**Background**

Our research group studies how legged machines walk and avoid obstacles. We need a six-legged walking robot for indoor experiments. Students will reprogram it, overload it and repair it between sessions. We'll build 5 a year for our own use. It's a premium research tool: cost matters, but less than repeatable walking and quick repair.

**Goals**

- Walk in any direction without turning first, and turn on the spot.
- Walk at 70 mm/s or more with a 0.5 kg instrument on top. The instrument needs a flat area 200 mm across.
- Lift each foot at least 25 mm in a normal step.
- Look for obstacles, without touching them, in at least four walking directions.
- Walk for one hour on a charge, drawing 50 W on average.
- Stop all drives from a switch on the robot or from its own computer. After any stop, or a lost supply, it must settle without damage.

**Constraints**

- It runs on our existing packs: 14.8 V, 55 Wh, up to 90 x 50 x 41 mm and 400 g, with an XT60 plug and a balance socket. Packs are changed without tools and charged outside the robot.
- Mass at most 6 kg without the instrument, so that one person can lift it.
- While walking it must fit our test lane, 650 mm wide, and pass a gate 420 mm high.
- A stumble may put 75 N upward on one foot. Nothing in the structure may break or bend.
- Dry rooms, hard floors and carpet.

---

**What one foot asks of the joints**

Walking in any direction rules out a long body with two rows of legs, which favours one axis. I set six equal legs 60 degrees apart round a centre. A foot that stays put while the body moves past it in a straight line needs three axes. Two per leg would save six drives, but the feet would scrub and spoil gait measurements. So each leg has a swing, a lift and a knee, eighteen joints in all.

I budget 5.4 kg, or 5.9 kg with the instrument. In a tripod gait three feet carry 58 N, 19.3 N each. I put the feet 120 mm from the swing axes, and the lift axis lies 61 mm out. The foot leans and stands on its outer rim, 7 mm further out, so the lift holds 19.3 N x 66 mm = 1.27 N m. Each foot is down half the time, so the mean for heating is 1.27 x √0.5 = 0.90 N m.

The bought bus servo I choose stalls at 4.2 N m on 14.8 V, and its maker allows 1.06 N m for good. A servo of half that torque would overheat. The stride is 50 mm. At its outer end the lift reaches about 1.4 N m for a moment, and at its inner end the knee sees about 0.9 N m. Long stands are on six feet, which halves the load. One servo type everywhere means one spare on the shelf.

**A short thigh**

Lift and knee servos bolted tail to tail would put their axes 2 x (45.3 + 7.4) = 105 mm apart. The knees would stand 25 mm further out, and at the inner end of the stride the knee would need about 1.5 N m. I stand the knee servo upright instead, square to the lift servo. Two folded channels, web to web, join the lift servo's tail to the knee servo's side, and the axes come 80.5 mm apart.

The channels are 1.5 mm aluminium 5052. The joint brackets are 2.5 mm sheet, laser-cut and folded to a U, with a lip along each edge of the web. Those of the swing and the knee are of the same alloy. At five robots a year this needs no tooling beyond a drilling jig. The lift bracket carries the body, so it is steel S420MC, zinc-plated, and the slots through its bends stop there and don't run on into the web.

**Both sides of every joint**

In a stumble 75 N can act 160 mm from the swing axis, a 12 N m tilting moment. I won't hang that on the servo's output bearing alone. The bracket's second arm runs on an idler disc opposite the output, with a 10 x 15 x 3 mm ball bearing. The two supports are 43 mm apart, so each takes 12 / 0.043 = 280 N; the bearing is good for 435 N at rest. It floats along its pin, so a bracket folded slightly wide or narrow puts no thrust on it. Disc and cap are turned from aluminium 6061.

The shins are ABS, printed solid and lying down so that the layers run along them. A moulded rubber foot snaps over a barb at the tip.

**A chassis made of servos**

A printed tub could hold the hips, but it would creep under the screws. I clamp the six hip servos between two 2.5 mm aluminium 6061 plates, 34 mm apart on six spacers. The servos' own cases become part of the frame. Their tails point inward and leave a bay in the middle for the pack.

The pack rides in a printed box that drops out on two thumb screws. Its plug sits between the plates, where a hand reaches it from the side, and a tongue of the lower plate guards it from below. In the top of the body the pack would be out of reach behind the lid and would raise the centre of mass.

A 4 mm ABS deck stands on the upper plate and carries the boards and shells. The shells are printed ABS, twelve-sided, so that each ranger, switch and lamp has a flat facet. The upper tier widens upward by 14 degrees, which tips the rangers down. From 330 mm up, their axes meet the floor 330 / tan 14° = 1.3 m away. The lid's only screws go in through its rim, so its top stays clear.

**When the power goes**

The servos have no brakes, and eighteen added ones would cost mass and power. I let the robot sink. From its walking stance the body drops about 56 mm until the shins' heads rest on rubber buffers under the lift servos. A second buffer, above each lift servo, catches the lift bracket when the feet stand wide. The hub board shorts the dead servo supply through a resistor, so the motors slow the fall. I estimate 80 mm/s at most, still to be tested. The toggle and the controller's enable are in series in the supply switch's gate line, so either one stops all drives.

**Leads across moving joints**

A daisy chain would put a whole leg's current through one 3 A plug. Each servo has its own fused lead from the hub board instead. The leads come down through deck and upper plate beside each leg. Each free loop crosses one joint only, and cable ties on chassis, hip link and thigh hold its ends. The last tie is on the link that carries the plug, so no bending reaches the crimps.

**Building and repairing it**

The hip servos go between the plates first. Each leg is built on the bench and hung on its hip servo. Deck and hub board follow, then the leads, whose ties are drawn tight with the leg at the ends of its ranges. Computer and control board stack on top, then the two tiers and the lid. The pack goes in last. The deck covers the upper screws of the swing joints, so a leg comes off together with its hip servo. With the upper tier off, its three leads are unplugged from the hub and four screws are reached through holes in the deck. Two more screws and one cable tie are undone from below.

**Check against the brief**

- Any direction, turning on the spot: met by the layout.
- Speed: 50 mm in 0.6 s is 83 mm/s, so met. The knee turns about 26 degrees in 0.3 s, some 90 degrees/s against 306 unloaded.
- Instrument: met for size and weight. The flat top is 233 mm across, and 5 N in its middle bends it about 1 mm. It has no fixing points, so the instrument must be taped on. Whether tape will do is still to be asked of the group.
- Foot lift: 30 mm at mid-step, met.
- Obstacles: met. Four rangers look out between the legs. The other two stand above legs and may hear their own knees, which is to be tested. Two of the six headings between legs have no ranger.
- One hour: not shown. 55 Wh / 50 W = 1.1 h, but only from a new pack drained empty. If more than 9% is left at the low-pack stop or lost to age, the hour is missed. That stop has to be set, and the draw cut if the time falls short. The 50 W is a budget, to be tested.
- Stops: both paths are there. The soft landing is to be tested.
- Packs: 14.8 V lies inside the servos' 12 to 18.5 V. The box takes the full 90 x 50 x 41 mm, with 0.3 mm to spare at each side, and the pack comes out for charging. Changing without tools is met.
- Mass: 5.4 kg estimated, to be weighed. The steel lift brackets take about 0.3 kg more of it than aluminium ones would. With the instrument on top the lift's mean torque is about 0.9 N m, under the 1.06 allowed.
- Lane and gate: about 550 mm over the knees and 368 mm high, met. Under the gate an instrument may stand at most 52 mm high.
- 75 N on a foot: the idler bearings hold. The swing servo's own bearing takes the same 280 N and the 75 N along its axis too, which is to be tested once its maker's limits are known; if they are lower, that side needs a bearing of its own. At 66 mm from the lift axis the load makes about 5 N m and the lift servo gives way, so the lift bracket sees about the servo's torque. Its web narrows to 24 mm beside the bends. I estimate 160 MPa there at 4.2 N m and about 180 at the 4.8 N m of a full pack. Friction in the servo's gears can add to these figures. With the foot 160 mm from the swing axis the load makes 75 N x 99 mm = 7.4 N m at the lift; if friction holds all of it, the web sees 160 x 7.4 / 4.2 = 280 MPa. Aluminium 5052 yields at 193 and would bend. The bracket's steel yields at 420, 1.5 times the 280, so by this estimate it holds, to be tested. The thigh channels, the aluminium brackets, the shins and the lift servo's gears have yet to be worked out for the 75 N, before release. No higher-voltage pack may be fitted, since the swing and knee brackets are aluminium.
- Floors: the rubber feet are meant for hard floors and carpet; their grip is to be tested. Dry rooms call for no seals.
- Repeatable walking and quick repair: neither is proven. The play at the feet has to be measured and the exchange of a leg timed.
- Cost: not costed.

One more trade-off: the swing joints have room for 45 degrees either way, but neighbours are already parallel at 30 degrees toward each other. Beyond that they can collide, and I don't leave it to the controller, which students will reprogram, to prevent it. The swing servos' own angle limits are set to 30 degrees either way, where the middles of neighbouring legs still run 108 mm apart. Walking and turning need 14. A spare servo is set the same before it goes into a swing joint.

design.py (build123d, millimetres) builds the pieces and their assembly, and ends with product, the parts list, where each made piece names the folder of its shop programs. Its other words: bodies: what moves as one, the first standing still; joins: how the copies of a body hold; joints: a tree, each at 0 in the pose drawn; cables: drawn only; order: each copy with the way it comes from, and how far; show: about six seconds of the product at work; bends: pressed aside as the other moves; carries: the load of its use; yearly: how many are made in a year; spec: the ratings, loads, sizes and flows of such a product; drives: what moves each axis; tools: tool points with their payload; balances: it walks, flies, swims or balances. Part 1 of 2:

FILE: design.py
"""Radial six-legged walking robot: eighteen bus servos round a two-tier, twelve-sided body."""
from math import acos, asin, atan2, cos, degrees, hypot, radians, sin, sqrt, tan

from build123d import *


# ---- Layout. Heights named ..._Z count from the plane through the hip servos' middles.
LEG_BEARINGS = [-90 + 60 * k for k in range(6)]  # leg 1 stands under the switch
WEDGE_BEARINGS = [b + 30 for b in LEG_BEARINGS]  # between the legs
HIP_R, HIP_HEIGHT = 108.5, 207
FACETS = 12
PRINT_PLAY = 0.3
CLEAR = {2.5: 2.7, 3: 3.4, 5: 5.5}  # clearance holes
PITCH = {2.5: 0.45, 3: 0.5}
INSERT_L = {2.5: 4, 3: 4, 5: 5.8}
INSERT_D = {2.5: 3.5, 3: 4, 5: 6.4}  # the holes that the heat-set inserts are sold for
KNURL = 0.1  # the M5 insert's mean size over its hole; its knurl, 7.1 across, melts in

# ---- Servo, Dynamixel RX-64: axis along z with the output disc up, tail toward -x
SERVO_HEAD, SERVO_TAIL, SERVO_W, SERVO_T = 13, 48.1, 40.2, 41
FLANGE_Z, FLANGE_ROW, FLANGE_PITCH, TAIL_ROW = 17, 17.3, 22, 45.3
SIDE_HOLES = [4 - FLANGE_PITCH * k for k in range(3)]
FLANGE_HOLES = [(x, s * FLANGE_ROW) for x in SIDE_HOLES for s in (1, -1)] + [(-TAIL_ROW, s * FLANGE_PITCH / 2) for s in (1, -1)]
FLANGE_THREAD = 6.3
CROWN_W, CROWN_L, NOSE_Z = 28, 42, 19.5  # the raised faces between the flanges
CHANNEL_W, CHANNEL_DEEP, CHANNEL_L, CHANNEL_END = 21, 1.5, 50, 43
NUT_WINDOW, NUT_WINDOW_Z, TAIL_RECESS = (5.2, 2.2, 0.8), 13.7, 0.8  # where the flanges' nuts slide in; the tail's waist
CASE_SCREWS, CASE_SCREW_SUNK = [(4 - CROWN_L, s * (CROWN_W / 2 - 4)) for s in (1, -1)], 2
SOCKET_X, PLUG_L, PLUG_W, PLUG_IN, PLUG_OUT, PLUG_GRIP = -30, 12.4, 7, 6, 3.5, 0.06
DISC_D, DISC_IN, DISC_OUT, DISC_PCD = 28, 19.8, 23.5, 22
DISC_HOLES = [22.5 + 45 * k for k in range(8)]
PILOT_D, PILOT_OUT, SHAFT_END, CENTRE_SEAT = 10, 25.5, 10, 24.5
CAP_SEAT_D, CAP_IN, CAP_THREAD = 6, 18.1, 6.3  # the idler's seat in the case, its floor, and the thread under it

# ---- Idler. Its bearing floats on the cap's pin, so a bracket may be 0.3 wide or narrow without loading it sideways.
BEARING_BORE, BEARING_OD, BEARING_W = 10, 15, 3  # 6700: it bears 435 N at rest, and 75 N on a foot gives it 280
IDLER_T, IDLER_SEAT_D, IDLER_SHOULDER_D, IDLER_LEAD_IN = 3.5, BEARING_OD - 0.01, 14, 0.5
IDLER_IN = DISC_OUT - IDLER_T
HANDLE_D, HANDLE_DEEP, HANDLE_HOLES = 2, 4, (90, -90)  # in the rim, for the pin that carries the disc in and clocks it
CAP_D, CAP_OUT, CAP_PLAY, CAP_BORE = 7.4, PILOT_OUT, 0.02, 3.2
# The cap's pin stands on the case's face, on a ring of 41 mm2, and its pilot only locates it. The screw takes 0.3 N m (500 N): the plastic
# then bears 12 MPa, and 21 at the edge with 280 N on the bearing, when 340 N would keep the joint shut.
PIN_D, PIN_L, CAP_PILOT_L, CAP_PILOT_EDGE = BEARING_BORE - CAP_PLAY, 3.8, NOSE_Z - CAP_IN - 0.1, 0.2
EDGE = 0.3  # lead-in on turned pieces

# ---- Hinge bracket: the joint's axis along z, the web toward +x
HINGE_T, HINGE_BEND, HINGE_REACH, HINGE_W = 2.5, 2.5, 30.5, DISC_D
HINGE_OUT, KNUCKLE = DISC_OUT + HINGE_T, HINGE_T + HINGE_BEND
WAIST_W, WAIST_R = 22, 20
WEB_W, RELIEF = 34, 4.5  # the lips stand proud of the arms, so their reliefs leave the web wide where it carries the torque
LIP_H = 9.6  # the shortest flange that the 12 mm die folds; it passes between the thigh frames' flanges
LIP_L = 2 * (HINGE_OUT - KNUCKLE - RELIEF)
LIFT_SLOT_WEB = 24  # the lift bracket carries the body, so its slots end in the bends
EAR_H, EAR_W = 12.2, 6  # two ears on its upper lip back up the lift buffer at 66 degrees, short of the horns
SLOT_W, SLOT_ARM, SLOT_WEB = CLEAR[5], 18, 14.5  # the slot through each bend and its two centres; its edges back the shin's inserts
WEB_BORE, WEB_BOLT = 8, 5.7
WEB_HOLES = [(sy * WEB_BOLT, sz * WEB_BOLT) for sy in (1, -1) for sz in (1, -1)]
SPARE_D, SPARE_NEAR, SPARE_FAR, SPARE_WEB = 2, (15, 7.3), (24, 9), 8
SPARE_WEB_HOLES = [(SPARE_WEB, 0), (0, SPARE_WEB), (-SPARE_WEB, 0), (0, -SPARE_WEB)]
PILOT_PLAY = 0.2

# ---- Thigh frame: a channel over a servo's flanges; the back of its web lies on x = 0
FRAME_T, FRAME_BEND, FRAME_PLAY = 1.5, 1.5, 0.15
FRAME_L, FRAME_WEB_L, FRAME_H, FRAME_ROW = 34, 24, 10.1, 7.4
FRAME_IN = FLANGE_Z + FRAME_PLAY
FRAME_OUT = FRAME_IN + FRAME_T
FRAME_SHIFT, FRAME_GRID = 3, 9
FRAME_HOLES = [s * (FLANGE_PITCH / 2 + d) for s in (1, -1) for d in (FRAME_SHIFT, -FRAME_SHIFT)]
FRAME_WEB_HOLES = [(y * FRAME_GRID, z * FRAME_GRID) for y in (-1, 0, 1) for z in (1, -1)]
SIDE_FRAME_X = (SIDE_HOLES[0] + SIDE_HOLES[1]) / 2 - FRAME_SHIFT

# ---- Buffers of 60 Shore A rubber, in the lift servo's side channels. With the drives off the robot sinks onto them.
# From the gait's stance the shin's head meets the knee buffer at 137 degrees of bend and rests on it at 138; the servo squeezes it to 140, and metal meets at 142.
KNEE_BUFFER_L, KNEE_BUFFER_W, KNEE_BUFFER_H, KNEE_BUFFER_SLOPE = 6.5, 10, 6.4, 29  # its face lies flat on the head's edge
LIFT_BUFFER, LIFT_BUFFER_X = (10, CHANNEL_W - 1, 5), -11.5

# ---- Screw-mount cable ties hold each moving lead on the chassis, the hip link and the thigh
TIE_EYELET, TIE_T, TIE_REACH, TIE_HEAD, TIE_BAND = 5, 1.2, 7, 4, (2.5, 1)
KNEE_LEAD_D, LIFT_LEAD_D = 3.2, 3.7  # the four-core lead, and the lift's wires drawn together
PLATE_TIE_R, PLATE_TIE_ASIDE = 97, 15  # under the upper plate, beside the deck bolts
LIFT_TIE_RISE, KNEE_TIE_RISE = 45, 30  # the slant of the lift's wires on the hip link, and of the knee's lead under the thigh
LOOP_RISE = 0.3  # a loop past the lift keeps its length, so it rises by this much for each degree of lift
LEAD_SIDES = [(-1, -1, 1), (-1, 1, 1), (-1, -1, -1), (1, 1, 1), (-1, -1, -1), (-1, -1, -1)]  # where each leg's swing, lift and knee lead come down
KNEE_PLUG_SIDES = (-1, 1, -1, 1, -1, -1)  # the side from which the knee's lead reaches its plug

# ---- Links
HIP_L = 2 * HINGE_REACH
THIGH_X, THIGH_DROP = TAIL_ROW + 2 * FRAME_ROW + FLANGE_ROW, FRAME_SHIFT + FRAME_GRID - SIDE_FRAME_X
THIGH_L, THIGH_SLANT = hypot(THIGH_X, THIGH_DROP), degrees(atan2(THIGH_DROP, THIGH_X))

# ---- Shin: x runs down from the knee's axis, y outward
HEAD_L, HEAD_W, HEAD_T, HEAD_CORNER = 50, HINGE_W, 5.5, 3
BOW_R, BOW_AT, BOW = 270, 114, 10
FLARE = [(HINGE_REACH + HEAD_T, 25, 47), (38, 24.6, 39), (41, 24, 31), (45, 23.4, 24.6), (50, 22.8, 20.6), (58, 22.2, 18.4)]  # x, depth, width
SHANK = [FLARE[-1], (84, 21, 17.6), (112, 19.8, 16.8), (140, 18.4, 16.2), (170, 16.8, 15.6), (199, 15, 15)]
SPIGOT_D, SPIGOT_L, SHIN_DRILL = 11, 7, INSERT_L[5] + 1.5
BARB_D, BARB_AT, BARB_L = 12, 4, 0.7  # the foot snaps over the barb
FOOT_D, FOOT_H, FOOT_WAIST, TOP_BEAD, SOLE_BEAD = 21, 12, 17, 2.5, 3

# ---- Chassis and belly box, within the ring of the hip servos' tails and under the deck
PLATE_T, PLATE_PLAY, UPPER_PLATE_A, LOWER_PLATE_R = 2.5, 0.2, 104, 61
UPPER_HOLES, LOWER_HOLES = FLANGE_HOLES[2:6], FLANGE_HOLES[6:]
SPACER_R, DECK_SCREW_R, SPACER_D, SPACER_THREAD, DECK_SPACER_L = 55, 95, 8, 10, 10
LEAD_HOLE_R, LEAD_HOLE, GROMMET_BORE, GROMMET_D, GROMMET_LIP = 75, 25, 19, 28, 1.5  # servo plugs pass the bore
DRIVER_HOLE = 6  # in the deck, over each hip servo's screws
BATTERY, BATTERY_CORNER, BATTERY_PLAY = (90, 50, 41), 4, 0.3  # the pack's largest sizes
PAD_T, PAD_FITTED = 3, 2  # foam, free and under the strap's pull
STRAP_W, STRAP_T = 16, 1.5
BELLY, BELLY_CORNER, BELLY_WALL, BELLY_RIM, BELLY_FLOOR = (94.6, 58), 6, 2, 3, 3
THUMB_SCREWS, BELLY_EAR, CLINCH_HOLE = [(0, 44), (0, -44)], 20, 4.2
BALANCE_AT, WINDOW = (36, -10), (12, 20)  # the pack's balance socket faces down through a window
PACK_LEAD_X, PACK_LEAD_Z, LEAD_NOTCH_W, LEAD_NOTCH_DEEP = 37, 8, 9, 8.5  # its lead leaves sideways, between the plates
XT60, XT60_PITCH, XT60_IN = (16, 8.2), 7.2, 8
INLET_BEARING, INLET_FLANGE, INLET_PITCH, INLET_H = 60, (33, 9, 3), 25, 16  # in the upper plate, in one lead hole's place
GUARD_R, GUARD_W = 86, 40  # the lower plate's tongue under the pack's plug and lead
GROMMET_BEARINGS = [b for b in WEDGE_BEARINGS if b != INLET_BEARING]
BAY = [v + 1 for v in BELLY]
FLOOR_Z = -FLANGE_Z - PLATE_T
BATTERY_Z = FLOOR_Z + PAD_FITTED

# ---- Body; the twelve-sided sizes (..._A) are from the axis to a facet
DECK_D, DECK_Z, DECK_T = 249, 30, 4
TIER_Z, WALL = DECK_Z + DECK_T, 3
LOWER_A, EDGE_Z, SHOULDER_Z = 119.2, 99.5, 102
UPPER_A, UPPER_LEAN = 102.4, 14
LID_Z, LID_H, LID_T, LID_EDGE = 151, 10, 2.5, 0.8
RIM_A = UPPER_A + (LID_Z - SHOULDER_Z) * tan(radians(UPPER_LEAN))
LID_A = RIM_A + PRINT_PLAY + LID_T
LID_SCREW_Z, LID_SCREW_BEARINGS = 154.5, [-90, 90]
TIER_SCREW_R, BOSS_D, BOSS_H, PAD_DEEP = 112, 9, 12, 8
TOE_H, FORK_W = 2.5, 5.5 + PRINT_PLAY  # forks on the lower tier find the deck bolts' heads
HATCH_A, HATCH_SPIGOT, LEAD_IN = 97.2, 2, 0.6
LUG_W, LUG_H = 10, 6  # under the upper tier's screws
LUG_HOLE = 3.8  # prints to ISO 273 coarse, 3.6: the two tiers may differ by 0.6 across the screws' circle, and the spigot centres them
HATCH_SCREW_R, HATCH_BEARINGS = 95, [b + 15 for b in WEDGE_BEARINGS]
PANEL_BEARING, SWITCH_Z, BLUE_Z, RED_Z, SWITCH_HOLE, LAMP_HOLE = -90, 54.5, 65, 80, 6.2, 3.1
TOGGLE_THROW = 8  # the lever stands up, at on, and still passes its hole and its nut
PANEL_HOLES = [(SWITCH_Z, SWITCH_HOLE), (BLUE_Z, LAMP_HOLE), (RED_Z, LAMP_HOLE)]
AERIAL_BEARING, AERIAL_AT = 180, (-15, -7.5)

# ---- Rangers: four look out between the legs, on the bearings that the robot walks
RANGER_BEARINGS, RANGER_Z = [30, 60, 120, 150, 240, 300], 122.5
MOUTH_D, HORN_L, COLLAR_AF, COLLAR_L, THROAT_D = 43.8, 49, 34.8, 7, 33
NECK_D, NECK_L, NECK_PITCH, RANGER_HOLE = 26.2, 14.4, 1.814, 27  # 3/4-14 NPS
RING_D, RING_T, RING_FITTED = 36, 2.5, 2  # rubber, free and squeezed by the locknut
LOCKNUT_D, LOCKNUT_T, RANGER_BACK = 34, 5, 22.3

# ---- Board stack
STACK = [(sx * 29, sy * 24.5) for sx in (1, -1) for sy in (1, -1)]  # the computer's 58 x 49 hole pattern
BOARD_T, POST_H, LONG_STANDOFF, SHORT_STANDOFF = 1.6, 8, 30, 11
HUB_Z = TIER_Z + POST_H
COMPUTER_Z = HUB_Z + BOARD_T + LONG_STANDOFF
CONTROL_Z = COMPUTER_Z + BOARD_T + SHORT_STANDOFF
HUB_D, SOCKET_R, SOCKET_STEP, LINK_R = 124, 52, 10, 50
SERVO_SOCKETS = [b - 30 + SOCKET_STEP * i for b in LEG_BEARINGS for i in (1, 0, -1)]  # swing, lift and knee of each leg
LINK_BEARING, SWITCH_BEARING = 210, 270
XT60_AT, FUSE_AT = (5.5, 51), (-5, 50)
FUSE_PINS = [(x, s * y) for x in (1.25, -1.25) for y in (2.9, 6.4) for s in (1, -1)]
REST_D, REST_TIP, RESTS = 8, 6.7, [(36 if b == 90 else 57.5, b) for b in LEG_BEARINGS]  # radius and bearing
CONTROL, CONTROL_ROW = (80, 76), 33
RANGER_SOCKETS = [(x, CONTROL_ROW) for x in (30, 15, -15, -30)] + [(-30, -CONTROL_ROW), (30, -CONTROL_ROW)]
LINK_SOCKET, HEADER_AT = (0, -CONTROL_ROW), (0, STACK[1][1])
HEADER, HEADER_BASE, HEADER_PITCH, HEADER_PIN = (50.8, 5), 2.5, 2.54, 0.64  # the computer's 2 x 20 header
RADIO_AT, INERTIAL_AT = (-24, 0), (28, 0)
XH_H, XT60_H = 10, 24  # sockets with their plugs in

POSE = [(1, 5, 0), (0, 4, 26), (-1, -1, 0), (0, 0, 22), (4, -2, 0), (-2, 0, 19)]
SWING_RANGE, LIFT_RANGE, BEND_RANGE = (-30, 30), (-60, 60), (20, 140)  # the swing's is set in its servo: neighbours can collide beyond it

UP, DOWN = (Align.CENTER, Align.CENTER, Align.MIN), (Align.CENTER, Align.CENTER, Align.MAX)
FLIP = Rot(180, 0, 0)


def frame(origin, x, z):
    return Plane(origin, x_dir=x, z_dir=z).location


def polar(r, bearing, z=0):
    return Rot(0, 0, bearing) * Pos(r, 0, z)


def facet(bearing, a, z, lean=0):
    """On a facet: z out of the wall, y up along it."""
    return polar(a, bearing, z) * Rot(0, lean, 0) * frame((0, 0, 0), (0, 1, 0), (1, 0, 0))


def upper_facet(bearing):
    return facet(bearing, UPPER_A + (RANGER_Z - SHOULDER_Z) * tan(radians(UPPER_LEAN)), RANGER_Z, UPPER_LEAN)


def twelve(a, z):
    with BuildSketch() as outline:
        RegularPolygon(a, FACETS, major_radius=False, rotation=180 / FACETS)
    return Pos(0, 0, z) * outline.face()


def on_bow(x):
    """The plane square to the shin's centre line at x; its z points down the shin."""
    slope = asin((x - BOW_AT) / BOW_R)
    return Plane((x, BOW - BOW_R * (1 - cos(slope)), 0), x_dir=(sin(slope), cos(slope), 0), z_dir=(cos(slope), -sin(slope), 0))


# ---------------------------------------------------------------- sheet pieces
def arm_outline(reach=HINGE_REACH):
    """A bracket's arm: round over the disc, waisted, and as wide as the web at the bend."""
    r, high = HINGE_W / 2, WAIST_W / 2 + WAIST_R
    waist = sqrt((r + WAIST_R) ** 2 - high**2)
    touch = (waist * r / (r + WAIST_R), high * r / (r + WAIST_R))
    full = (waist + sqrt(WAIST_R**2 - (high - r) ** 2), r)
    with BuildSketch() as arm:
        with BuildLine():
            ThreePointArc(touch, (-r, 0), (touch[0], -touch[1]))
            for s in (1, -1):
                ThreePointArc((touch[0], s * touch[1]), (waist, s * WAIST_W / 2), (full[0], s * r))
            Polyline(full, (reach, r), (reach, -r), (full[0], -r))
        make_face()
        Circle((PILOT_D + PILOT_PLAY) / 2, mode=Mode.SUBTRACT)
        with PolarLocations(DISC_PCD / 2, len(DISC_HOLES), DISC_HOLES[0]):
            Circle(CLEAR[2.5] / 2, mode=Mode.SUBTRACT)
        with PolarLocations(DISC_PCD / 2, 4):
            Circle(SPARE_D / 2, mode=Mode.SUBTRACT)
        with Locations(*[(SPARE_NEAR[0], s * SPARE_NEAR[1]) for s in (1, -1)]):
            Circle(SPARE_D / 2, mode=Mode.SUBTRACT)
    return arm.sketch


def channel(back, half, depth, t, r):
    """The section of a folded U that opens toward -x."""
    with BuildSketch() as section:
        with Locations((back - depth, 0)):
            RectangleRounded(2 * depth, 2 * half, r + t)
            RectangleRounded(2 * (depth - t), 2 * (half - t), r, mode=Mode.SUBTRACT)
            Rectangle(2 * depth, 4 * half, align=(Align.MAX, Align.CENTER), mode=Mode.SUBTRACT)
    return section.face()


def necks():
    """The web between the lips' ends and the arms' bends, x across it; the reliefs end round on the lips' bend lines."""
    across = WEB_W - 2 * KNUCKLE + RELIEF
    with BuildSketch() as neck:
        with GridLocations(0, LIP_L + RELIEF, 1, 2):
            Rectangle(across, RELIEF)
        with GridLocations(across, LIP_L + RELIEF, 2, 2):
            Circle(RELIEF / 2, mode=Mode.SUBTRACT)
    return neck.sketch


def ears(high):
    """At both ends of a lip that lies along x, from where its bend ends."""
    with BuildSketch() as pair:
        with GridLocations(LIP_L - EAR_W, 0, 2, 1):
            Rectangle(EAR_W, high - KNUCKLE, align=(Align.CENTER, Align.MIN))
        fillet(pair.vertices().group_by(Axis.Y)[-1], 1)
    return pair.sketch


def folded_bracket(slot_web, ear_h=0, far_d=SPARE_D):
    """A U over both discs, with a lip along each edge of its web."""
    with BuildPart() as bracket:
        extrude(Plane.XZ * channel(HINGE_REACH, HINGE_OUT, HINGE_REACH + HINGE_W, HINGE_T, HINGE_BEND), HINGE_W / 2, both=True)
        with Locations((HINGE_REACH, 0, 0)):
            Box(2 * KNUCKLE, HINGE_W, LIP_L + 2 * RELIEF, mode=Mode.SUBTRACT)
        extrude(arm_outline(), HINGE_OUT, both=True, mode=Mode.INTERSECT)
        extrude(channel(HINGE_REACH, WEB_W / 2, LIP_H, HINGE_T, HINGE_BEND), LIP_L / 2, both=True)
        extrude(Plane.YZ.offset(HINGE_REACH) * necks(), -HINGE_T)
        if ear_h:
            with BuildSketch(Plane.XZ.offset(-WEB_W / 2)):
                with Locations((HINGE_REACH - KNUCKLE, 0)):
                    add(ears(ear_h), rotation=90)
            extrude(amount=HINGE_T)
        with BuildSketch(Plane.YZ.offset(HINGE_REACH)):
            Circle(WEB_BORE / 2)
            with Locations(*WEB_HOLES):
                Circle(CLEAR[2.5] / 2)
            with Locations(*SPARE_WEB_HOLES):
                Circle(SPARE_D / 2)
            with GridLocations(0, 2 * HINGE_OUT, 1, 2):
                SlotCenterToCenter(2 * (HINGE_OUT - slot_web), SLOT_W, rotation=90)
        extrude(amount=-KNUCKLE, mode=Mode.SUBTRACT)
        for z in (DISC_OUT, -HINGE_OUT):
            with BuildSketch(Plane.XY.offset(z)):
                with Locations((HINGE_REACH, 0)):
                    SlotCenterToCenter(2 * (HINGE_REACH - SLOT_ARM), SLOT_W)
                with Locations(*[(SPARE_FAR[0], s * SPARE_FAR[1]) for s in (1, -1)]):
                    Circle(far_d / 2)
            extrude(amount=HINGE_T, mode=Mode.SUBTRACT)
    return bracket.part


def make_hinge_bracket():
    return folded_bracket(SLOT_WEB)


def make_lift_bracket():  # the holes beside its slots are tapped M2.5 for the cable ties, after plating
    return folded_bracket(LIFT_SLOT_WEB, EAR_H, 2.5)


def flange_outline():
    """A frame's flange, longer than its web so that the knee bracket's lip clears the web."""
    straight = FRAME_H - FRAME_T - FRAME_BEND - 0.5
    with BuildSketch() as flange:
        with Locations((-FRAME_H + straight / 2, 0)):
            RectangleRounded(straight, FRAME_L, 2)
        with Locations((-FRAME_ROW, 0)):
            Rectangle(FRAME_ROW, FRAME_WEB_L, align=(Align.MIN, Align.CENTER))
        with Locations(*[(-FRAME_ROW, y) for y in FRAME_HOLES]):
            Circle(CLEAR[2.5] / 2, mode=Mode.SUBTRACT)
    return flange.sketch


def make_thigh_frame():
    with BuildPart() as thigh_frame:
        extrude(Plane.XZ * channel(0, FRAME_OUT, FRAME_H, FRAME_T, FRAME_BEND), FRAME_L / 2, both=True)
        extrude(flange_outline(), FRAME_OUT, both=True, mode=Mode.INTERSECT)
        with BuildSketch(Plane.YZ):
            Circle(WEB_BORE / 2)
            with Locations(*FRAME_WEB_HOLES):
                Circle(CLEAR[2.5] / 2)
        extrude(amount=-FRAME_T, mode=Mode.SUBTRACT)
    return thigh_frame.part


def make_upper_plate():
    with BuildPart() as plate:
        with BuildSketch() as outline:
            add(twelve(UPPER_PLATE_A, 0))
            fillet(outline.vertices(), 6)
            RectangleRounded(*BAY, BELLY_CORNER + 0.5, mode=Mode.SUBTRACT)
            for r in (SPACER_R, DECK_SCREW_R):
                with PolarLocations(r, 6, WEDGE_BEARINGS[0]):
                    Circle(CLEAR[3] / 2, mode=Mode.SUBTRACT)
            with PolarLocations(0, 6, LEG_BEARINGS[0]):
                with Locations((HIP_R, 0)):
                    RectangleRounded(2 * (CROWN_L + PLATE_PLAY), CROWN_W + 2 * PLATE_PLAY, 1.5, mode=Mode.SUBTRACT)
                    with Locations(*UPPER_HOLES):
                        Circle(CLEAR[2.5] / 2, mode=Mode.SUBTRACT)
            with PolarLocations(PLATE_TIE_R, 6, WEDGE_BEARINGS[0]), GridLocations(0, 2 * PLATE_TIE_ASIDE, 1, 2):  # tapped for the cable ties
                Circle(2.5 / 2, mode=Mode.SUBTRACT)
            with Locations(*[polar(LEAD_HOLE_R, b) for b in GROMMET_BEARINGS]):
                Circle(LEAD_HOLE / 2, mode=Mode.SUBTRACT)
            with Locations(polar(LEAD_HOLE_R, INLET_BEARING)):
                Rectangle(XT60[1] + 2 * PLATE_PLAY, XT60[0] + 2 * PLATE_PLAY, mode=Mode.SUBTRACT)
                with GridLocations(0, INLET_PITCH, 1, 2):
                    Circle(CLEAR[2.5] / 2, mode=Mode.SUBTRACT)
        extrude(amount=PLATE_T)
    return plate.part


def make_lower_plate():
    with BuildPart() as plate:
        with BuildSketch():
            Circle(LOWER_PLATE_R)
            with PolarLocations(0, 3, LEG_BEARINGS[0]):  # a tab under each servo's tail
                RectangleRounded(2 * (HIP_R - CROWN_L - PLATE_PLAY), FLANGE_PITCH + 9, 2)
            with Locations(Rot(0, 0, INLET_BEARING)):  # and the guard under the pack's plug
                RectangleRounded(GUARD_R, GUARD_W, 6, align=(Align.MIN, Align.CENTER))
            with Locations((PACK_LEAD_X, BAY[1] / 2)):  # the lead's way out when the box is drawn
                RectangleRounded(LEAD_NOTCH_W, 2 * LEAD_NOTCH_DEEP, 3, mode=Mode.SUBTRACT)
            with Locations(*THUMB_SCREWS):
                Circle(CLINCH_HOLE / 2, mode=Mode.SUBTRACT)
            RectangleRounded(*BAY, BELLY_CORNER + 0.5, mode=Mode.SUBTRACT)
            with PolarLocations(SPACER_R, 6, WEDGE_BEARINGS[0]):
                Circle(CLEAR[3] / 2, mode=Mode.SUBTRACT)
            with PolarLocations(HIP_R, 6, LEG_BEARINGS[0]), Locations(*LOWER_HOLES):
                Circle(CLEAR[2.5] / 2, mode=Mode.SUBTRACT)
        extrude(amount=PLATE_T)
    return plate.part


# ---------------------------------------------------------------- turned pieces
def make_idler_disc():  # the bracket's arm covers the balls
    with BuildPart() as disc:
        Cylinder(DISC_D / 2, IDLER_T, align=UP)
        chamfer(disc.edges().filter_by(GeomType.CIRCLE), IDLER_LEAD_IN)
        with Locations(FLIP):
            CounterBoreHole(IDLER_SHOULDER_D / 2, IDLER_SEAT_D / 2, BEARING_W)
        chamfer([e for e in disc.edges().filter_by(GeomType.CIRCLE) if e.radius < DISC_PCD / 2 and e.arc_center.Z == 0], EDGE)
        with PolarLocations(DISC_PCD / 2, len(DISC_HOLES), DISC_HOLES[0]):
            Hole(2.5 / 2)
        with Locations(*[facet(a, DISC_D / 2, IDLER_T / 2) for a in HANDLE_HOLES]):
            Cylinder(HANDLE_D / 2, HANDLE_DEEP, align=DOWN, mode=Mode.SUBTRACT)
            with Locations((0, 0, -HANDLE_DEEP)):
                Cone(0, HANDLE_D / 2, 0.3 * HANDLE_D, align=DOWN, mode=Mode.SUBTRACT)
    return disc.part


def make_idler_cap():  # its shoulder lies on z = 0; it goes in through the bracket's arm and the bearing
    with BuildPart() as cap:
        Cylinder(PIN_D / 2, PIN_L, align=UP)
        chamfer(cap.edges().filter_by(GeomType.CIRCLE), EDGE)
        Cylinder(CAP_D / 2, CAP_OUT - NOSE_Z, align=UP)
        chamfer(cap.edges().group_by(Axis.Z)[-1], EDGE)
        Cylinder((CAP_SEAT_D - CAP_PLAY) / 2, CAP_PILOT_L, align=DOWN)
        chamfer(cap.edges().group_by(Axis.Z)[0], CAP_PILOT_EDGE)
        Hole(CAP_BORE / 2)
    return cap.part


# ---------------------------------------------------------------- printed and moulded pieces
def spigot():
    """The shin's tip, and the foot's socket."""
    with BuildPart() as tip:
        Cylinder(SPIGOT_D / 2, SPIGOT_L, align=UP)
        fillet(tip.faces().sort_by(Axis.Z)[-1].edges(), 1.5)
        with Locations((0, 0, BARB_AT)):
            Cone(BARB_D / 2, SPIGOT_D / 2, BARB_L, align=UP)
    return tip.part


def make_shin():
    tip = on_bow(SHANK[-1][0])
    with BuildPart() as shin:
        with BuildSketch(Plane.YZ.offset(HINGE_REACH)):
            RectangleRounded(HEAD_W, HEAD_L, HEAD_CORNER)
        extrude(amount=HEAD_T)
        chamfer(shin.faces().sort_by(Axis.X)[-1].edges(), 0.6)
        for rows in (FLARE, SHANK):
            for row in rows:
                with BuildSketch(Plane.YZ.shift_origin((0, on_bow(row[0]).origin.Y, 0)).offset(row[0]) if row in FLARE else on_bow(row[0])):
                    Ellipse(row[1] / 2, row[2] / 2)
            loft()
        with Locations(tip):
            add(spigot())
        with Locations(frame((HINGE_REACH, 0, 0), (0, 0, 1), (-1, 0, 0))):
            Cylinder((WEB_BORE - PRINT_PLAY) / 2, HINGE_T - 0.5, align=UP)  # pilot in the bracket's web
            with GridLocations(2 * SLOT_WEB, 0, 2, 1):
                Cylinder(INSERT_D[5] / 2, SHIN_DRILL, align=DOWN, mode=Mode.SUBTRACT)
                with Locations((0, 0, -SHIN_DRILL)):
                    Cone(0, INSERT_D[5] / 2, 0.3 * INSERT_D[5], align=DOWN, mode=Mode.SUBTRACT)
        chamfer(shin.faces().sort_by(Axis.X)[0].edges(), 0.4)
    return shin.part


def make_foot():
    r = FOOT_D / 2
    with BuildPart() as foot:
        with BuildSketch(Plane.XZ) as section:
            with Locations((0, TOP_BEAD)):
                SlotOverall(FOOT_D, 2 * TOP_BEAD)
            with Locations((0, FOOT_H - SOLE_BEAD)):
                SlotOverall(FOOT_D, 2 * SOLE_BEAD)
            with Locations((0, TOP_BEAD)):
                Rectangle(FOOT_WAIST, FOOT_H - TOP_BEAD - SOLE_BEAD, align=(Align.CENTER, Align.MIN))
            fillet([v for v in section.vertices() if abs(abs(v.X) - FOOT_WAIST / 2) < 0.01], 0.8)
            Rectangle(r + 1, FOOT_H, align=(Align.MIN, Align.MIN), mode=Mode.INTERSECT)
        revolve(axis=Axis.Z)
        add(spigot(), mode=Mode.SUBTRACT)
    return foot.part


def make_belly_box():
    bottom, high = FLOOR_Z - BELLY_FLOOR, 2 * (FLANGE_Z + PLATE_T)
    room = [v - 2 * BELLY_WALL for v in BELLY]
    with BuildPart() as box:
        with BuildSketch(Plane.XY.offset(bottom)):
            RectangleRounded(*[v + 2 * BELLY_RIM for v in BELLY], BELLY_CORNER + BELLY_RIM)
            SlotCenterToCenter(2 * THUMB_SCREWS[0][1], BELLY_EAR, rotation=90)
        extrude(amount=BELLY_FLOOR)
        with BuildSketch(Plane.XY.offset(FLOOR_Z)):
            RectangleRounded(*BELLY, BELLY_CORNER)
        extrude(amount=high)
        chamfer(box.faces().sort_by(Axis.Z)[0].edges() + box.faces().sort_by(Axis.Z)[-1].edges(), 0.5)
        with BuildSketch(Plane.XY.offset(FLOOR_Z)):  # ribs hold the battery and leave room for its strap
            RectangleRounded(*room, BELLY_CORNER - BELLY_WALL)
            with GridLocations(BATTERY[0] * 2 / 3, room[1], 2, 2):
                Rectangle(3, room[1] - BATTERY[1] - 2 * BATTERY_PLAY, mode=Mode.SUBTRACT)
        extrude(amount=high, mode=Mode.SUBTRACT)
        with BuildSketch(Plane.XY.offset(bottom)):
            with Locations(*THUMB_SCREWS):
                Circle(CLEAR[3] / 2)
            with Locations(BALANCE_AT):
                RectangleRounded(*WINDOW, 2)
            with GridLocations(0, (BATTERY[1] + room[1]) / 2, 1, 2):
                Rectangle(STRAP_W + PRINT_PLAY, (room[1] - BATTERY[1]) / 2)
        extrude(amount=BELLY_FLOOR, mode=Mode.SUBTRACT)
        with BuildSketch(Plane.XZ.offset(-BATTERY[1] / 2)):  # the pack's lead drops into this notch
            with Locations((PACK_LEAD_X, PACK_LEAD_Z - LEAD_NOTCH_W / 2)):
                RectangleRounded(LEAD_NOTCH_W, high, 2, align=(Align.CENTER, Align.MIN))
        extrude(amount=(BATTERY[1] - BAY[1]) / 2, mode=Mode.SUBTRACT)
    return box.part


def make_deck():
    with BuildPart() as deck:
        with BuildSketch():
            Circle(DECK_D / 2)
            with Locations(*STACK):
                Circle(INSERT_D[2.5] / 2, mode=Mode.SUBTRACT)
            for r, d in ((LEAD_HOLE_R, GROMMET_BORE), (DECK_SCREW_R, CLEAR[3]), (TIER_SCREW_R, CLEAR[3])):
                with PolarLocations(r, 6, WEDGE_BEARINGS[0]):
                    Circle(d / 2, mode=Mode.SUBTRACT)
            with PolarLocations(HIP_R, 6, LEG_BEARINGS[0]), Locations(*UPPER_HOLES):
                Circle(DRIVER_HOLE / 2, mode=Mode.SUBTRACT)
        extrude(amount=DECK_T)
    return deck.part


def make_lower_tier():
    inside, seat = LOWER_A - WALL, UPPER_A - WALL / cos(radians(UPPER_LEAN)) - PRINT_PLAY
    cone_z, lug_r = SHOULDER_Z - (inside - HATCH_A), HATCH_SCREW_R - LUG_W / 2
    with BuildPart() as tier:
        extrude(twelve(LOWER_A, TIER_Z), EDGE_Z - TIER_Z)
        loft([twelve(LOWER_A, EDGE_Z), twelve(UPPER_A + PRINT_PLAY, SHOULDER_Z)])
        extrude(twelve(seat, SHOULDER_Z), HATCH_SPIGOT)  # spigot for the upper tier
        chamfer(tier.faces().sort_by(Axis.Z)[-1].edges(), LEAD_IN)
        extrude(twelve(inside, TIER_Z), cone_z - TIER_Z, mode=Mode.SUBTRACT)
        loft([twelve(inside, cone_z), twelve(HATCH_A, SHOULDER_Z)], mode=Mode.SUBTRACT)  # the shoulder's underside slopes, so it needs no support
        extrude(twelve(HATCH_A, SHOULDER_Z), HATCH_SPIGOT, mode=Mode.SUBTRACT)
        with Locations(*[polar(HATCH_SCREW_R, b, SHOULDER_Z) for b in HATCH_BEARINGS]):
            Box(2 * LUG_W, LUG_W + 2 * PRINT_PLAY, HATCH_SPIGOT, align=UP, mode=Mode.SUBTRACT)
        for b in HATCH_BEARINGS:
            with BuildSketch(Plane.XZ.rotated((0, 0, b))):
                corner, drop = LOWER_A + WALL / 2, SHOULDER_Z - LUG_H
                Polygon((lug_r, SHOULDER_Z), (lug_r, drop), (corner, drop - corner + lug_r), (corner, cone_z), (UPPER_A, SHOULDER_Z), align=None)
            extrude(amount=LUG_W / 2, both=True)
        with BuildSketch(Plane.XY.offset(TIER_Z)):
            with PolarLocations(TIER_SCREW_R, 6, WEDGE_BEARINGS[0]):
                Circle(BOSS_D / 2)
                Rectangle(inside - TIER_SCREW_R + 1, BOSS_D, align=(Align.MIN, Align.CENTER))
        extrude(amount=BOSS_H)
        with BuildSketch(Plane.XY.offset(TIER_Z)):
            with PolarLocations(DECK_SCREW_R - FORK_W / 2, 6, WEDGE_BEARINGS[0]):
                Rectangle(inside - DECK_SCREW_R + FORK_W, LUG_W + 1, align=(Align.MIN, Align.CENTER))
                SlotCenterToCenter(2 * FORK_W, FORK_W, mode=Mode.SUBTRACT)
        extrude(amount=TOE_H)
        with Locations(*[polar(TIER_SCREW_R, b, TIER_Z) * FLIP for b in WEDGE_BEARINGS]):
            Cylinder(INSERT_D[3] / 2, INSERT_L[3] + 3, align=DOWN, mode=Mode.SUBTRACT)
        with Locations(*[polar(HATCH_SCREW_R, b, SHOULDER_Z) for b in HATCH_BEARINGS]):
            Cylinder(INSERT_D[3] / 2, LUG_H, align=DOWN, mode=Mode.SUBTRACT)
        for z, d in PANEL_HOLES:
            with Locations(facet(PANEL_BEARING, LOWER_A, z)):
                Cylinder(d / 2, WALL, align=DOWN, mode=Mode.SUBTRACT)
    return tier.part


def make_upper_tier():
    level, top = WALL / cos(radians(UPPER_LEAN)), LID_Z + LID_H - LID_T
    with BuildPart() as tier:
        loft([twelve(UPPER_A, SHOULDER_Z), twelve(RIM_A, LID_Z)])
        extrude(twelve(RIM_A, LID_Z), top - LID_Z)
        chamfer(tier.faces().sort_by(Axis.Z)[-1].edges(), LEAD_IN)
        loft([twelve(UPPER_A - level, SHOULDER_Z), twelve(RIM_A - level, LID_Z)], mode=Mode.SUBTRACT)
        extrude(twelve(RIM_A - level, LID_Z), top - LID_Z, mode=Mode.SUBTRACT)
        with BuildSketch(Plane.XY.offset(SHOULDER_Z)):  # lugs for its screws
            with PolarLocations(HATCH_SCREW_R, 6, HATCH_BEARINGS[0]):
                Circle(LUG_W / 2)
                Rectangle(UPPER_A + WALL / 2 - HATCH_SCREW_R, LUG_W, align=(Align.MIN, Align.CENTER))
        extrude(amount=WALL)
        for b in LID_SCREW_BEARINGS:  # pads behind the lid's inserts
            with BuildSketch(Plane.XZ.rotated((0, 0, b))):
                Polygon((RIM_A - 1, top), (RIM_A - PAD_DEEP, top), (RIM_A - PAD_DEEP, LID_Z), (RIM_A - PAD_DEEP / 2, LID_Z - PAD_DEEP), (RIM_A - 1, LID_Z), align=None)
            extrude(amount=BOSS_D / 2 + 1, both=True)
            with Locations(facet(b, RIM_A, LID_SCREW_Z)):
                Cylinder(INSERT_D[3] / 2, INSERT_L[3] + 2.5, align=DOWN, mode=Mode.SUBTRACT)
        with Locations(*[upper_facet(b) for b in RANGER_BEARINGS]):
            Cylinder(RANGER_HOLE / 2, 2 * WALL + 1, mode=Mode.SUBTRACT)
        with Locations(upper_facet(AERIAL_BEARING) * Pos(*AERIAL_AT)):
            Cylinder(CLEAR[3] / 2, 2 * WALL + 1, mode=Mode.SUBTRACT)
        with Locations(*[polar(HATCH_SCREW_R, b, SHOULDER_Z) for b in HATCH_BEARINGS]):
            Cylinder(LUG_HOLE / 2, WALL, align=UP, mode=Mode.SUBTRACT)
    return tier.part


def make_lid():
    with BuildPart() as lid:
        extrude(twelve(LID_A, LID_Z), LID_H)
        chamfer(lid.faces().sort_by(Axis.Z)[-1].edges(), LID_EDGE)
        extrude(twelve(LID_A - LID_T, LID_Z), LID_H - LID_T, mode=Mode.SUBTRACT)
        with Locations(*[facet(b, LID_A, LID_SCREW_Z) for b in LID_SCREW_BEARINGS]):
            Cylinder(CLEAR[3] / 2, LID_T, align=DOWN, mode=Mode.SUBTRACT)
    return lid.part


def make_battery_pad():
    with BuildPart() as pad:
        with BuildSketch():
            RectangleRounded(*BATTERY[:2], BATTERY_CORNER)
            with Locations(BALANCE_AT):
                RectangleRounded(*WINDOW, 2, mode=Mode.SUBTRACT)
        extrude(amount=PAD_T)
    return pad.part


def make_knee_buffer():
    far = KNEE_BUFFER_H + KNEE_BUFFER_L * tan(radians(KNEE_BUFFER_SLOPE))
    with BuildPart() as buffer:
        with BuildSketch() as profile:
            Polygon((0, 0), (KNEE_BUFFER_L, 0), (KNEE_BUFFER_L, far), (0, KNEE_BUFFER_H), align=None)
            fillet(profile.vertices().sort_by(Axis.Y)[2:], 0.5)
        extrude(amount=KNEE_BUFFER_W)
    return buffer.part


def make_lift_buffer():
    with BuildPart() as buffer:
        with BuildSketch():
            RectangleRounded(*LIFT_BUFFER[:2], 1)
        extrude(amount=LIFT_BUFFER[2])
    return buffer.part


# ---------------------------------------------------------------- boards
def make_hub_board():
    with BuildPart() as board:
        Cylinder(HUB_D / 2, BOARD_T, align=UP)
        with Locations(*STACK):
            Hole(CLEAR[2.5] / 2)
        with Locations(XT60_AT), GridLocations(0, XT60_PITCH, 1, 2):  # the heavy pins: XT60 and fuse holder, with its peg
            Hole(4.5 / 2)
        with Locations(FUSE_AT):
            Hole(2.4 / 2)
            with Locations(*FUSE_PINS):
                Hole(1.4 / 2)
    return board.part


def make_control_board():
    with BuildPart() as board:
        with BuildSketch():
            RectangleRounded(*CONTROL, 2)
        extrude(amount=BOARD_T)
        with Locations(*STACK):
            Hole(CLEAR[2.5] / 2)
    return board.part


# ---------------------------------------------------------------- bought units
def make_servo_case():
    middle, length = (SERVO_HEAD - SERVO_TAIL) / 2, SERVO_HEAD + SERVO_TAIL
    faces = [Location(), FLIP]
    with BuildPart() as case:
        with BuildSketch() as outline:
            with Locations((middle, 0)):
                Rectangle(length, SERVO_W)
            chamfer(outline.vertices(), 5.5)
        body = outline.sketch
        extrude(amount=FLANGE_Z, both=True)
        with BuildSketch():
            with Locations(((SERVO_HEAD - CROWN_L) / 2, 0)):
                RectangleRounded(SERVO_HEAD + CROWN_L, CROWN_W, 3)
        extrude(amount=SERVO_T / 2, both=True)
        chamfer(case.faces().sort_by(Axis.Z)[0].edges() + case.faces().sort_by(Axis.Z)[-1].edges(), 0.8)
        with Locations(*faces):
            with Locations((0, 0, NOSE_Z)):  # the discs lie on a lower step
                Box(DISC_D + 1, SERVO_W, 2, align=UP, mode=Mode.SUBTRACT)
            with Locations((0, 0, FLANGE_Z)), Locations(*FLANGE_HOLES):
                Cylinder(2.5 / 2, FLANGE_THREAD, align=DOWN, mode=Mode.SUBTRACT)
            with Locations((CHANNEL_L / 2 - CHANNEL_END, SERVO_W / 2, 0)):  # side channel, and the socket in it
                Box(CHANNEL_L, 2 * CHANNEL_DEEP, CHANNEL_W, mode=Mode.SUBTRACT)
            with Locations((SOCKET_X, SERVO_W / 2, 0)):
                Box(PLUG_L - PLUG_GRIP, 2 * PLUG_IN, PLUG_W - PLUG_GRIP, mode=Mode.SUBTRACT)
        with BuildSketch(Plane.XY.offset(CHANNEL_W / 2), Plane.XY.offset(-CHANNEL_W / 2 - 0.5)):  # seams of the three-part case
            add(body)
            offset(body, -0.4, kind=Kind.INTERSECTION, mode=Mode.SUBTRACT)
        extrude(amount=0.5, mode=Mode.SUBTRACT)
        with Locations(frame((-SERVO_TAIL, 0, 0), (0, 0, 1), (-1, 0, 0))):  # the tail lies back between the flanges, and has cooling slots
            Box(CHANNEL_W, SERVO_W, TAIL_RECESS, align=DOWN, mode=Mode.SUBTRACT)
            with GridLocations(0, 7, 1, 3):
                Box(CHANNEL_W - 3, 3, TAIL_RECESS + CHANNEL_DEEP, align=DOWN, mode=Mode.SUBTRACT)
        sides = [side * frame((x, SERVO_W / 2, 0), (1, 0, 0), (0, 1, 0)) for side in faces for x in SIDE_HOLES]
        tail = [frame((-SERVO_TAIL, y, 0), (0, 1, 0), (-1, 0, 0)) for _, y in FLANGE_HOLES[-2:]]
        with Locations(*sides, *tail), GridLocations(0, 2 * NUT_WINDOW_Z, 1, 2):
            Box(*NUT_WINDOW, align=DOWN, mode=Mode.SUBTRACT)
        with Locations(FLIP * Pos(0, 0, SERVO_T / 2)), Locations(*CASE_SCREWS):
            Cylinder(2.3, CASE_SCREW_SUNK, align=DOWN, mode=Mode.SUBTRACT)
        with Locations((0, 0, SHAFT_END - 0.1)):
            Cylinder(PILOT_D / 2 + 0.03, NOSE_Z, align=UP, mode=Mode.SUBTRACT)
        with Locations(FLIP * Pos(0, 0, CAP_IN)):  # seat and thread for the idler cap
            Cylinder(CAP_SEAT_D / 2, NOSE_Z - CAP_IN, align=UP, mode=Mode.SUBTRACT)
            Cylinder(3 / 2, CAP_THREAD, align=DOWN, mode=Mode.SUBTRACT)
    return case.part


def make_servo_screw():
    """The head of a screw that holds the servo's case together."""
    with BuildPart() as head:
        Cylinder(1.9, 1.6, align=UP)
        chamfer(head.edges().group_by(Axis.Z)[-1], 0.4)
        with Locations((0, 0, 1.6)), PolarLocations(0, 2, angular_range=180):
            Box(2.2, 0.6, 1, align=DOWN, mode=Mode.SUBTRACT)
    return head.part


def make_servo_output():
    with BuildPart() as output:
        with Locations((0, 0, DISC_IN)):
            Cylinder(DISC_D / 2, DISC_OUT - DISC_IN, align=UP)
        with Locations((0, 0, SHAFT_END)):
            Cylinder(PILOT_D / 2, PILOT_OUT - SHAFT_END, align=UP)
        chamfer([e for e in output.edges().filter_by(GeomType.CIRCLE) if e.radius > DISC_PCD / 2 or e.arc_center.Z > DISC_OUT + 1], 0.3)
        with Locations((0, 0, PILOT_OUT)):
            CounterBoreHole(3 / 2, 3, PILOT_OUT - CENTRE_SEAT, 11)
        with PolarLocations(DISC_PCD / 2, len(DISC_HOLES), DISC_HOLES[0]):
            Hole(2.5 / 2)
    return output.part


def make_servo_plug():
    with BuildPart() as plug:
        with Locations((0, 0, -PLUG_IN)):
            Box(PLUG_L, PLUG_W, PLUG_IN + PLUG_OUT, align=UP)
        chamfer(plug.edges().group_by(Axis.Z)[0] + plug.edges().group_by(Axis.Z)[-1], 0.4)
        with Locations((0, PLUG_W / 2, -PLUG_IN)), GridLocations(PLUG_L - 4, 0, 2, 1):  # keyways
            Box(1, 1.6, PLUG_IN + PLUG_OUT, align=UP, mode=Mode.SUBTRACT)
    return plug.part


def make_servo_socket():
    """The servo's second socket, which stays empty."""
    with BuildPart() as socket:
        Box(PLUG_L - PLUG_GRIP, PLUG_W - PLUG_GRIP, PLUG_IN, align=DOWN)
        Box(PLUG_L - 2, PLUG_W - 3, PLUG_IN - 1.5, align=DOWN, mode=Mode.SUBTRACT)
        with Locations((0, 0, -PLUG_IN)), GridLocations(2.5, 0, 4, 1):
            Box(0.7, 0.7, PLUG_IN - 1.5, align=UP)
    return socket.part


def make_ranger():
    with BuildPart() as ranger:
        with BuildSketch():
            RegularPolygon(COLLAR_AF / 2, 8, major_radius=False, rotation=22.5)
        extrude(amount=COLLAR_L)
        with BuildSketch(Plane.XZ) as section:
            Polygon((0, -NECK_L), (NECK_D / 2, -NECK_L), (NECK_D / 2, 1), (THROAT_D / 2, 1), (THROAT_D / 2, COLLAR_L), (MOUTH_D / 2, HORN_L), (MOUTH_D / 2 - 2.6, HORN_L),
                    (11, 17), (11, 14), (10, 14), (10, 16), (0, 16), align=None)
            fillet(section.vertices().group_by(Axis.Y)[-1], 0.7)
        revolve(axis=Axis.Z)
        with Locations((0, 0, -NECK_L)):  # its board's edge, with the plug on it
            Box(20, 1.6, RANGER_BACK - NECK_L, align=DOWN)
        with Locations((0, 0, -RANGER_BACK)):
            Box(12.4, 5.5, 5, align=UP)
    return ranger.part


def make_locknut():
    with BuildPart() as nut:
        Cylinder(LOCKNUT_D / 2, LOCKNUT_T, align=UP)
        with PolarLocations(LOCKNUT_D / 2 + 1.2, 8):
            Cylinder(2.5, LOCKNUT_T, align=UP, mode=Mode.SUBTRACT)
        Hole(NECK_D / 2)
    return nut.part


def make_grommet():
    with BuildPart() as grommet:
        Cylinder(GROMMET_D / 2, PLATE_T + 2 * GROMMET_LIP)
        Hole(GROMMET_BORE / 2)
        fillet(grommet.edges().filter_by(GeomType.CIRCLE), 1)
        with BuildSketch():
            Circle(GROMMET_D)
            Circle(LEAD_HOLE / 2, mode=Mode.SUBTRACT)
        extrude(amount=PLATE_T / 2, both=True, mode=Mode.SUBTRACT)
    return grommet.part

def make_battery():
    with BuildPart() as battery:
        with BuildSketch():
            RectangleRounded(*BATTERY[:2], BATTERY_CORNER)
        extrude(amount=BATTERY[2])
        with Locations(BALANCE_AT):  # balance socket, JST XH with five pins
            Box(4.5, 13.5, 6, align=UP, mode=Mode.SUBTRACT)
            with Locations((0, 0, 6)), GridLocations(0, 2.5, 1, 5):
                Box(0.64, 0.64, 5, align=DOWN)
    return battery.part


def xt60_outline(length, width):
    """Keyed by the two cut corners at its minus end."""
    with BuildSketch() as outline:
        Rectangle(length, width)
        chamfer(outline.vertices().group_by(Axis.X)[0], width / 3)
    return outline.sketch


def make_inlet():
    """Its mouth lies on z = 0 and faces down; the flange lies on the upper plate."""
    with BuildPart() as inlet:
        extrude(xt60_outline(*XT60), INLET_H)
        with BuildSketch(Plane.XY.offset(PLATE_T)):
            RectangleRounded(*INLET_FLANGE[:2], 3)
            with GridLocations(INLET_PITCH, 0, 2, 1):
                Circle(2.5 / 2, mode=Mode.SUBTRACT)
        extrude(amount=INLET_FLANGE[2])
        extrude(xt60_outline(*[v - 2 - PLUG_GRIP for v in XT60]), XT60_IN, mode=Mode.SUBTRACT)
    return inlet.part


def make_battery_plug():
    with BuildPart() as plug:
        extrude(xt60_outline(*[v - 2 for v in XT60]), XT60_IN - 0.5)
        chamfer(plug.faces().sort_by(Axis.Z)[-1].edges(), 0.4)
        extrude(xt60_outline(*XT60), -INLET_H)
    return plug.part


def make_strap():
    high = BELLY_FLOOR + PAD_FITTED + BATTERY[2]
    with BuildPart() as strap:
        with BuildSketch(Plane.YZ):
            with Locations((0, high / 2)):
                RectangleRounded(BATTERY[1] + 2 * STRAP_T, high + 2 * STRAP_T, STRAP_T)
                Rectangle(BATTERY[1], high, mode=Mode.SUBTRACT)
        extrude(amount=STRAP_W / 2, both=True)
    return strap.part


def make_tie(d):
    """Its eyelet lies on z = 0; its band is drawn tight round a lead that runs along y, and the tail is cut off."""
    with BuildPart() as tie:
        with BuildSketch():
            Circle(TIE_EYELET / 2)
            Rectangle(TIE_REACH, TIE_BAND[0], align=(Align.MIN, Align.CENTER))
            Circle(CLEAR[2.5] / 2, mode=Mode.SUBTRACT)
        extrude(amount=TIE_T)
        with Locations((TIE_REACH, 0)):
            Box(TIE_HEAD, TIE_HEAD, TIE_HEAD - TIE_BAND[1] / 2, align=UP)
        with BuildSketch(Plane.XZ):
            with Locations((TIE_REACH, TIE_HEAD + d / 2)):
                Circle(d / 2 + TIE_BAND[1])
                Circle(d / 2, mode=Mode.SUBTRACT)
        extrude(amount=TIE_BAND[0] / 2, both=True)
    return tie.part


def make_computer():
    with BuildPart() as computer:
        with BuildSketch():
            RectangleRounded(65, 56, 3)
        extrude(amount=BOARD_T)
        with Locations(*STACK):
            Hole(CLEAR[2.5] / 2)
        for x, y, size in ((*HEADER_AT, (*HEADER, HEADER_BASE)), (-5, 2, (15, 15, 6)), (25, -3, (14, 13, 7)), (0, 22, (15, 11, 6)), (-21, 24.5, (8, 6, 3)), (-20, -11, (12, 10, 1.5))):
            with Locations((x, y, BOARD_T)):  # header, processor's sink, sockets and shield
                Box(*size, align=UP)
        with Locations((*HEADER_AT, BOARD_T + HEADER_BASE)), GridLocations(HEADER_PITCH, HEADER_PITCH, 20, 2):
            Box(HEADER_PIN, HEADER_PIN, 6, align=UP)
    return computer.part


def make_computer_socket():
    with BuildPart() as socket:
        Box(*HEADER, SHORT_STANDOFF - HEADER_BASE, align=UP)
        with GridLocations(HEADER_PITCH, HEADER_PITCH, 20, 2):
            Box(1, 1, 7, align=UP, mode=Mode.SUBTRACT)
    return socket.part


def make_module(length, width, rows, chip):
    """A small board on its header strips, which stand along y."""
    with BuildPart() as module:
        with Locations(*[(x, 0) for x in rows]):
            Box(2.4, 20, 6, align=UP)
        with Locations((0, 0, 6)):
            Box(width, length, 1.2, align=UP)
            Box(chip, chip, 3, align=UP)
    return module.part


def make_connector(length, width, socket, high):
    """A board's socket with its keyed plug in it."""
    with BuildPart() as connector:
        Box(length, width, socket, align=UP)
        Box(length - 1.6, width - 1.4, high, align=UP)
        with Locations((0, width / 2 - 0.7, socket)):
            Box(length / 3, 1.2, (high - socket) / 2, align=UP)
    return connector.part


def make_fuse():
    with BuildPart() as fuse:
        Box(6, 20, 17.5, align=UP)
        Box(5, 19, 23, align=UP)
    return fuse.part


def make_aerial():
    with BuildPart() as aerial:
        with BuildSketch():
            with Locations((0, 13)):
                RectangleRounded(10, 36, 2)
        extrude(amount=1)
        Hole(CLEAR[3] / 2)
    return aerial.part


def make_toggle():
    with BuildPart() as toggle:
        with Locations((0, 0, -WALL)):
            Box(13, 8, 10, align=DOWN)
            Box(10, 0.8, 15.1, align=DOWN)
            Cylinder(3, WALL + 5, align=UP)
        with Locations(Pos(0, 0, 4) * Rot(0, TOGGLE_THROW, 0)):
            Cone(1.3, 1.6, 9.3, align=UP)
            with Locations((0, 0, 9.2)):
                Sphere(1.55)
    return toggle.part


def make_lamp():
    with BuildPart() as lamp:
        Cylinder(1.5, 5.2, align=UP)
        fillet(lamp.edges().group_by(Axis.Z)[-1], 1.4)
        Cylinder(1.9, 1, align=UP)
        with GridLocations(2.5, 0, 2, 1):
            Box(0.5, 0.5, 4, align=DOWN)
    return lamp.part


# ---------------------------------------------------------------- standard parts
def make_ring(bore, outside, high):
    with BuildPart() as ring:
        Cylinder(outside / 2, high, align=UP)
        Hole(bore / 2)
    return ring.part


def make_insert(d):
    with BuildPart() as insert:
        Cylinder((INSERT_D[d] + (KNURL if d == 5 else 0)) / 2, INSERT_L[d], align=DOWN)
        Hole(d / 2)
    return insert.part


def make_screw(d, length):
    head, key = {2.5: (4.5, 2), 3: (5.5, 2.5), 5: (8.5, 4)}[d]
    with BuildPart() as screw:
        Cylinder(head / 2, d, align=UP)
        chamfer(screw.edges().group_by(Axis.Z)[-1], d / 10)
        Cylinder(d / 2, length, align=DOWN)
        with BuildSketch(Plane.XY.offset(d)):
            RegularPolygon(key / 2, 6, major_radius=False)
        extrude(amount=-0.55 * d, mode=Mode.SUBTRACT)
    return screw.part


def make_nut(d):
    flats, high = {2.5: (5, 2), 3: (5.5, 2.4), 6: (8, 1.6)}[d]
    with BuildPart() as nut:
        with BuildSketch():
            RegularPolygon(flats / 2, 6, major_radius=False)
            Circle(d / 2, mode=Mode.SUBTRACT)
        extrude(amount=high)
    return nut.part


def make_clinch_nut():
    with BuildPart() as nut:
        Cylinder(6.35 / 2, 1.5, align=UP)
        Cylinder(CLINCH_HOLE / 2, 0.9, align=DOWN)
        Hole(3 / 2)
    return nut.part


def make_thumb_screw():  # DIN 464 M3x10
    with BuildPart() as screw:
        with Locations((0, 0, 5)):
            Cylinder(6, 2.5, align=UP)
        chamfer(screw.edges().filter_by(GeomType.CIRCLE), 0.3)
        Cylinder(3, 5, align=UP)
        Cylinder(3 / 2, 10, align=DOWN)
    return screw.part


def make_chassis_spacer():
    with BuildPart() as spacer:
        Cylinder(SPACER_D / 2, 2 * FLANGE_Z)
        chamfer(spacer.edges().filter_by(GeomType.CIRCLE), EDGE)
        with Locations(Pos(0, 0, FLANGE_Z), FLIP * Pos(0, 0, FLANGE_Z)):
            Cylinder(3 / 2, SPACER_THREAD, align=DOWN, mode=Mode.SUBTRACT)
    return spacer.part


def make_hub_rest():
    with BuildPart() as rest:
        Cone(REST_TIP / 2, REST_D / 2, POST_H, align=DOWN)
    return rest.part


def make_standoff(length):
    with BuildPart() as standoff:
        with BuildSketch():
            RegularPolygon(2.5, 6, major_radius=False)
        extrude(amount=length)
        Cylinder(2.5 / 2, 6, align=DOWN)
        with Locations((0, 0, length)):
            Hole(2.5 / 2, 7)
    return standoff.part


# ---------------------------------------------------------------- the legs' geometry
FOOT_PLACE = on_bow(SHANK[-1][0]).location
SOLE = (FOOT_PLACE * Pos(0, 0, FOOT_H - SOLE_BEAD)).position  # middle of the sole's bead, from the knee
SOLE_TILT = degrees(asin((SHANK[-1][0] - BOW_AT) / BOW_R))
SHIN_L, SHIN_SLANT = hypot(SOLE.X, SOLE.Y), degrees(atan2(-SOLE.Y, SOLE.X))


def sole_drop(lean):
    """From the middle of the sole's bead down to the foot's lowest point."""
    return (FOOT_D / 2 - SOLE_BEAD) * abs(sin(radians(SOLE_TILT - lean))) + SOLE_BEAD


def lift_for(lean, sole):
    """How far the thigh rises when the shin leans so and the sole is at that height."""
    return degrees(asin((sole + sole_drop(lean) + SHIN_L * cos(radians(lean - SHIN_SLANT)) - HIP_HEIGHT) / THIGH_L))


def angles_for(x, y, sole):
    """Swing, lift and lean that put a sole at x, y from its hip."""
    lean = 0
    for _ in range(5):
        out, down = hypot(x, y) - HIP_L, HIP_HEIGHT - sole - sole_drop(lean)
        span, way = hypot(out, down), degrees(atan2(-down, out))
        lift = way + degrees(acos((THIGH_L**2 + span**2 - SHIN_L**2) / (2 * THIGH_L * span)))
        lean = way + 90 + SHIN_SLANT - degrees(acos((SHIN_L**2 + span**2 - THIGH_L**2) / (2 * SHIN_L * span)))
    return degrees(atan2(y, x)), lift, lean


def bend_for(lift, lean):
    return 90 + lift - lean + SHIN_SLANT


BODY = Pos(0, 0, HIP_HEIGHT)
ANGLES = [(swing, lift_for(lean, sole), lean) for swing, lean, sole in POSE]
ROOTS = [BODY * polar(HIP_R, b) for b in LEG_BEARINGS]
HIPS = [root * Rot(0, 0, a[0]) for root, a in zip(ROOTS, ANGLES)]
THIGHS = [hip * Pos(HIP_L, 0, 0) * Rot(0, -a[1] - THIGH_SLANT, 0) for hip, a in zip(HIPS, ANGLES)]
ACROSS = frame((0, 0, 0), (-1, 0, 0), (0, 1, 0))
LIFTS = [thigh * ACROSS for thigh in THIGHS]
KNEES = [thigh * frame((THIGH_X, 0, -THIGH_DROP), (0, 0, -1), (0, -1, 0)) for thigh in THIGHS]
SHINS = [knee * Rot(0, 0, a[2] - a[1] - THIGH_SLANT) for knee, a in zip(KNEES, ANGLES)]
CASES = [place for leg in zip(ROOTS, LIFTS, KNEES) for place in leg]
ARMS = [place for hip, shin in zip(HIPS, SHINS) for place in (hip, hip * Pos(HIP_L, 0, 0) * ACROSS, shin)]

# ---------------------------------------------------------------- where the small parts sit
FOUR = [a for a in DISC_HOLES if a % 90 < 45 and a < 180] + [a for a in DISC_HOLES if a % 90 > 45 and a > 180]
SIX = [a for a in DISC_HOLES if abs(a - 180) > 45]
HORN_SCREWS = [[arm * polar(DISC_PCD / 2, a, HINGE_OUT) for a in (SIX if j % 3 == 1 else FOUR)] for j, arm in enumerate(ARMS)]
IDLER_SCREWS = [[arm * FLIP * polar(DISC_PCD / 2, a, HINGE_OUT) for a in FOUR] for arm in ARMS]
INWARD, OUTWARD = frame((0, 0, 0), (0, 1, 0), (-1, 0, 0)), frame((0, 0, 0), (0, 1, 0), (1, 0, 0))
TAIL_FRAMES = [lift * Rot(0, 0, 180) * Pos(TAIL_ROW + FRAME_ROW, FRAME_SHIFT, 0) for lift in LIFTS]
SIDE_FRAMES = [knee * Pos(SIDE_FRAME_X, -FLANGE_ROW - FRAME_ROW, 0) * Rot(0, 0, -90) for knee in KNEES]
FRAME_BOLTS = [(y, z) for y, z in FRAME_WEB_HOLES if y >= 0]
FRAME_SCREWS = [[[servo * Pos(x, y, 0) * side * Pos(0, 0, FRAME_OUT) for servo, holes in ((lift, FLANGE_HOLES[-2:]), (knee, [(x, -FLANGE_ROW) for x in SIDE_HOLES[:2]])) for x, y in holes]
                 for side in (Location(), FLIP)] for lift, knee in zip(LIFTS, KNEES)]
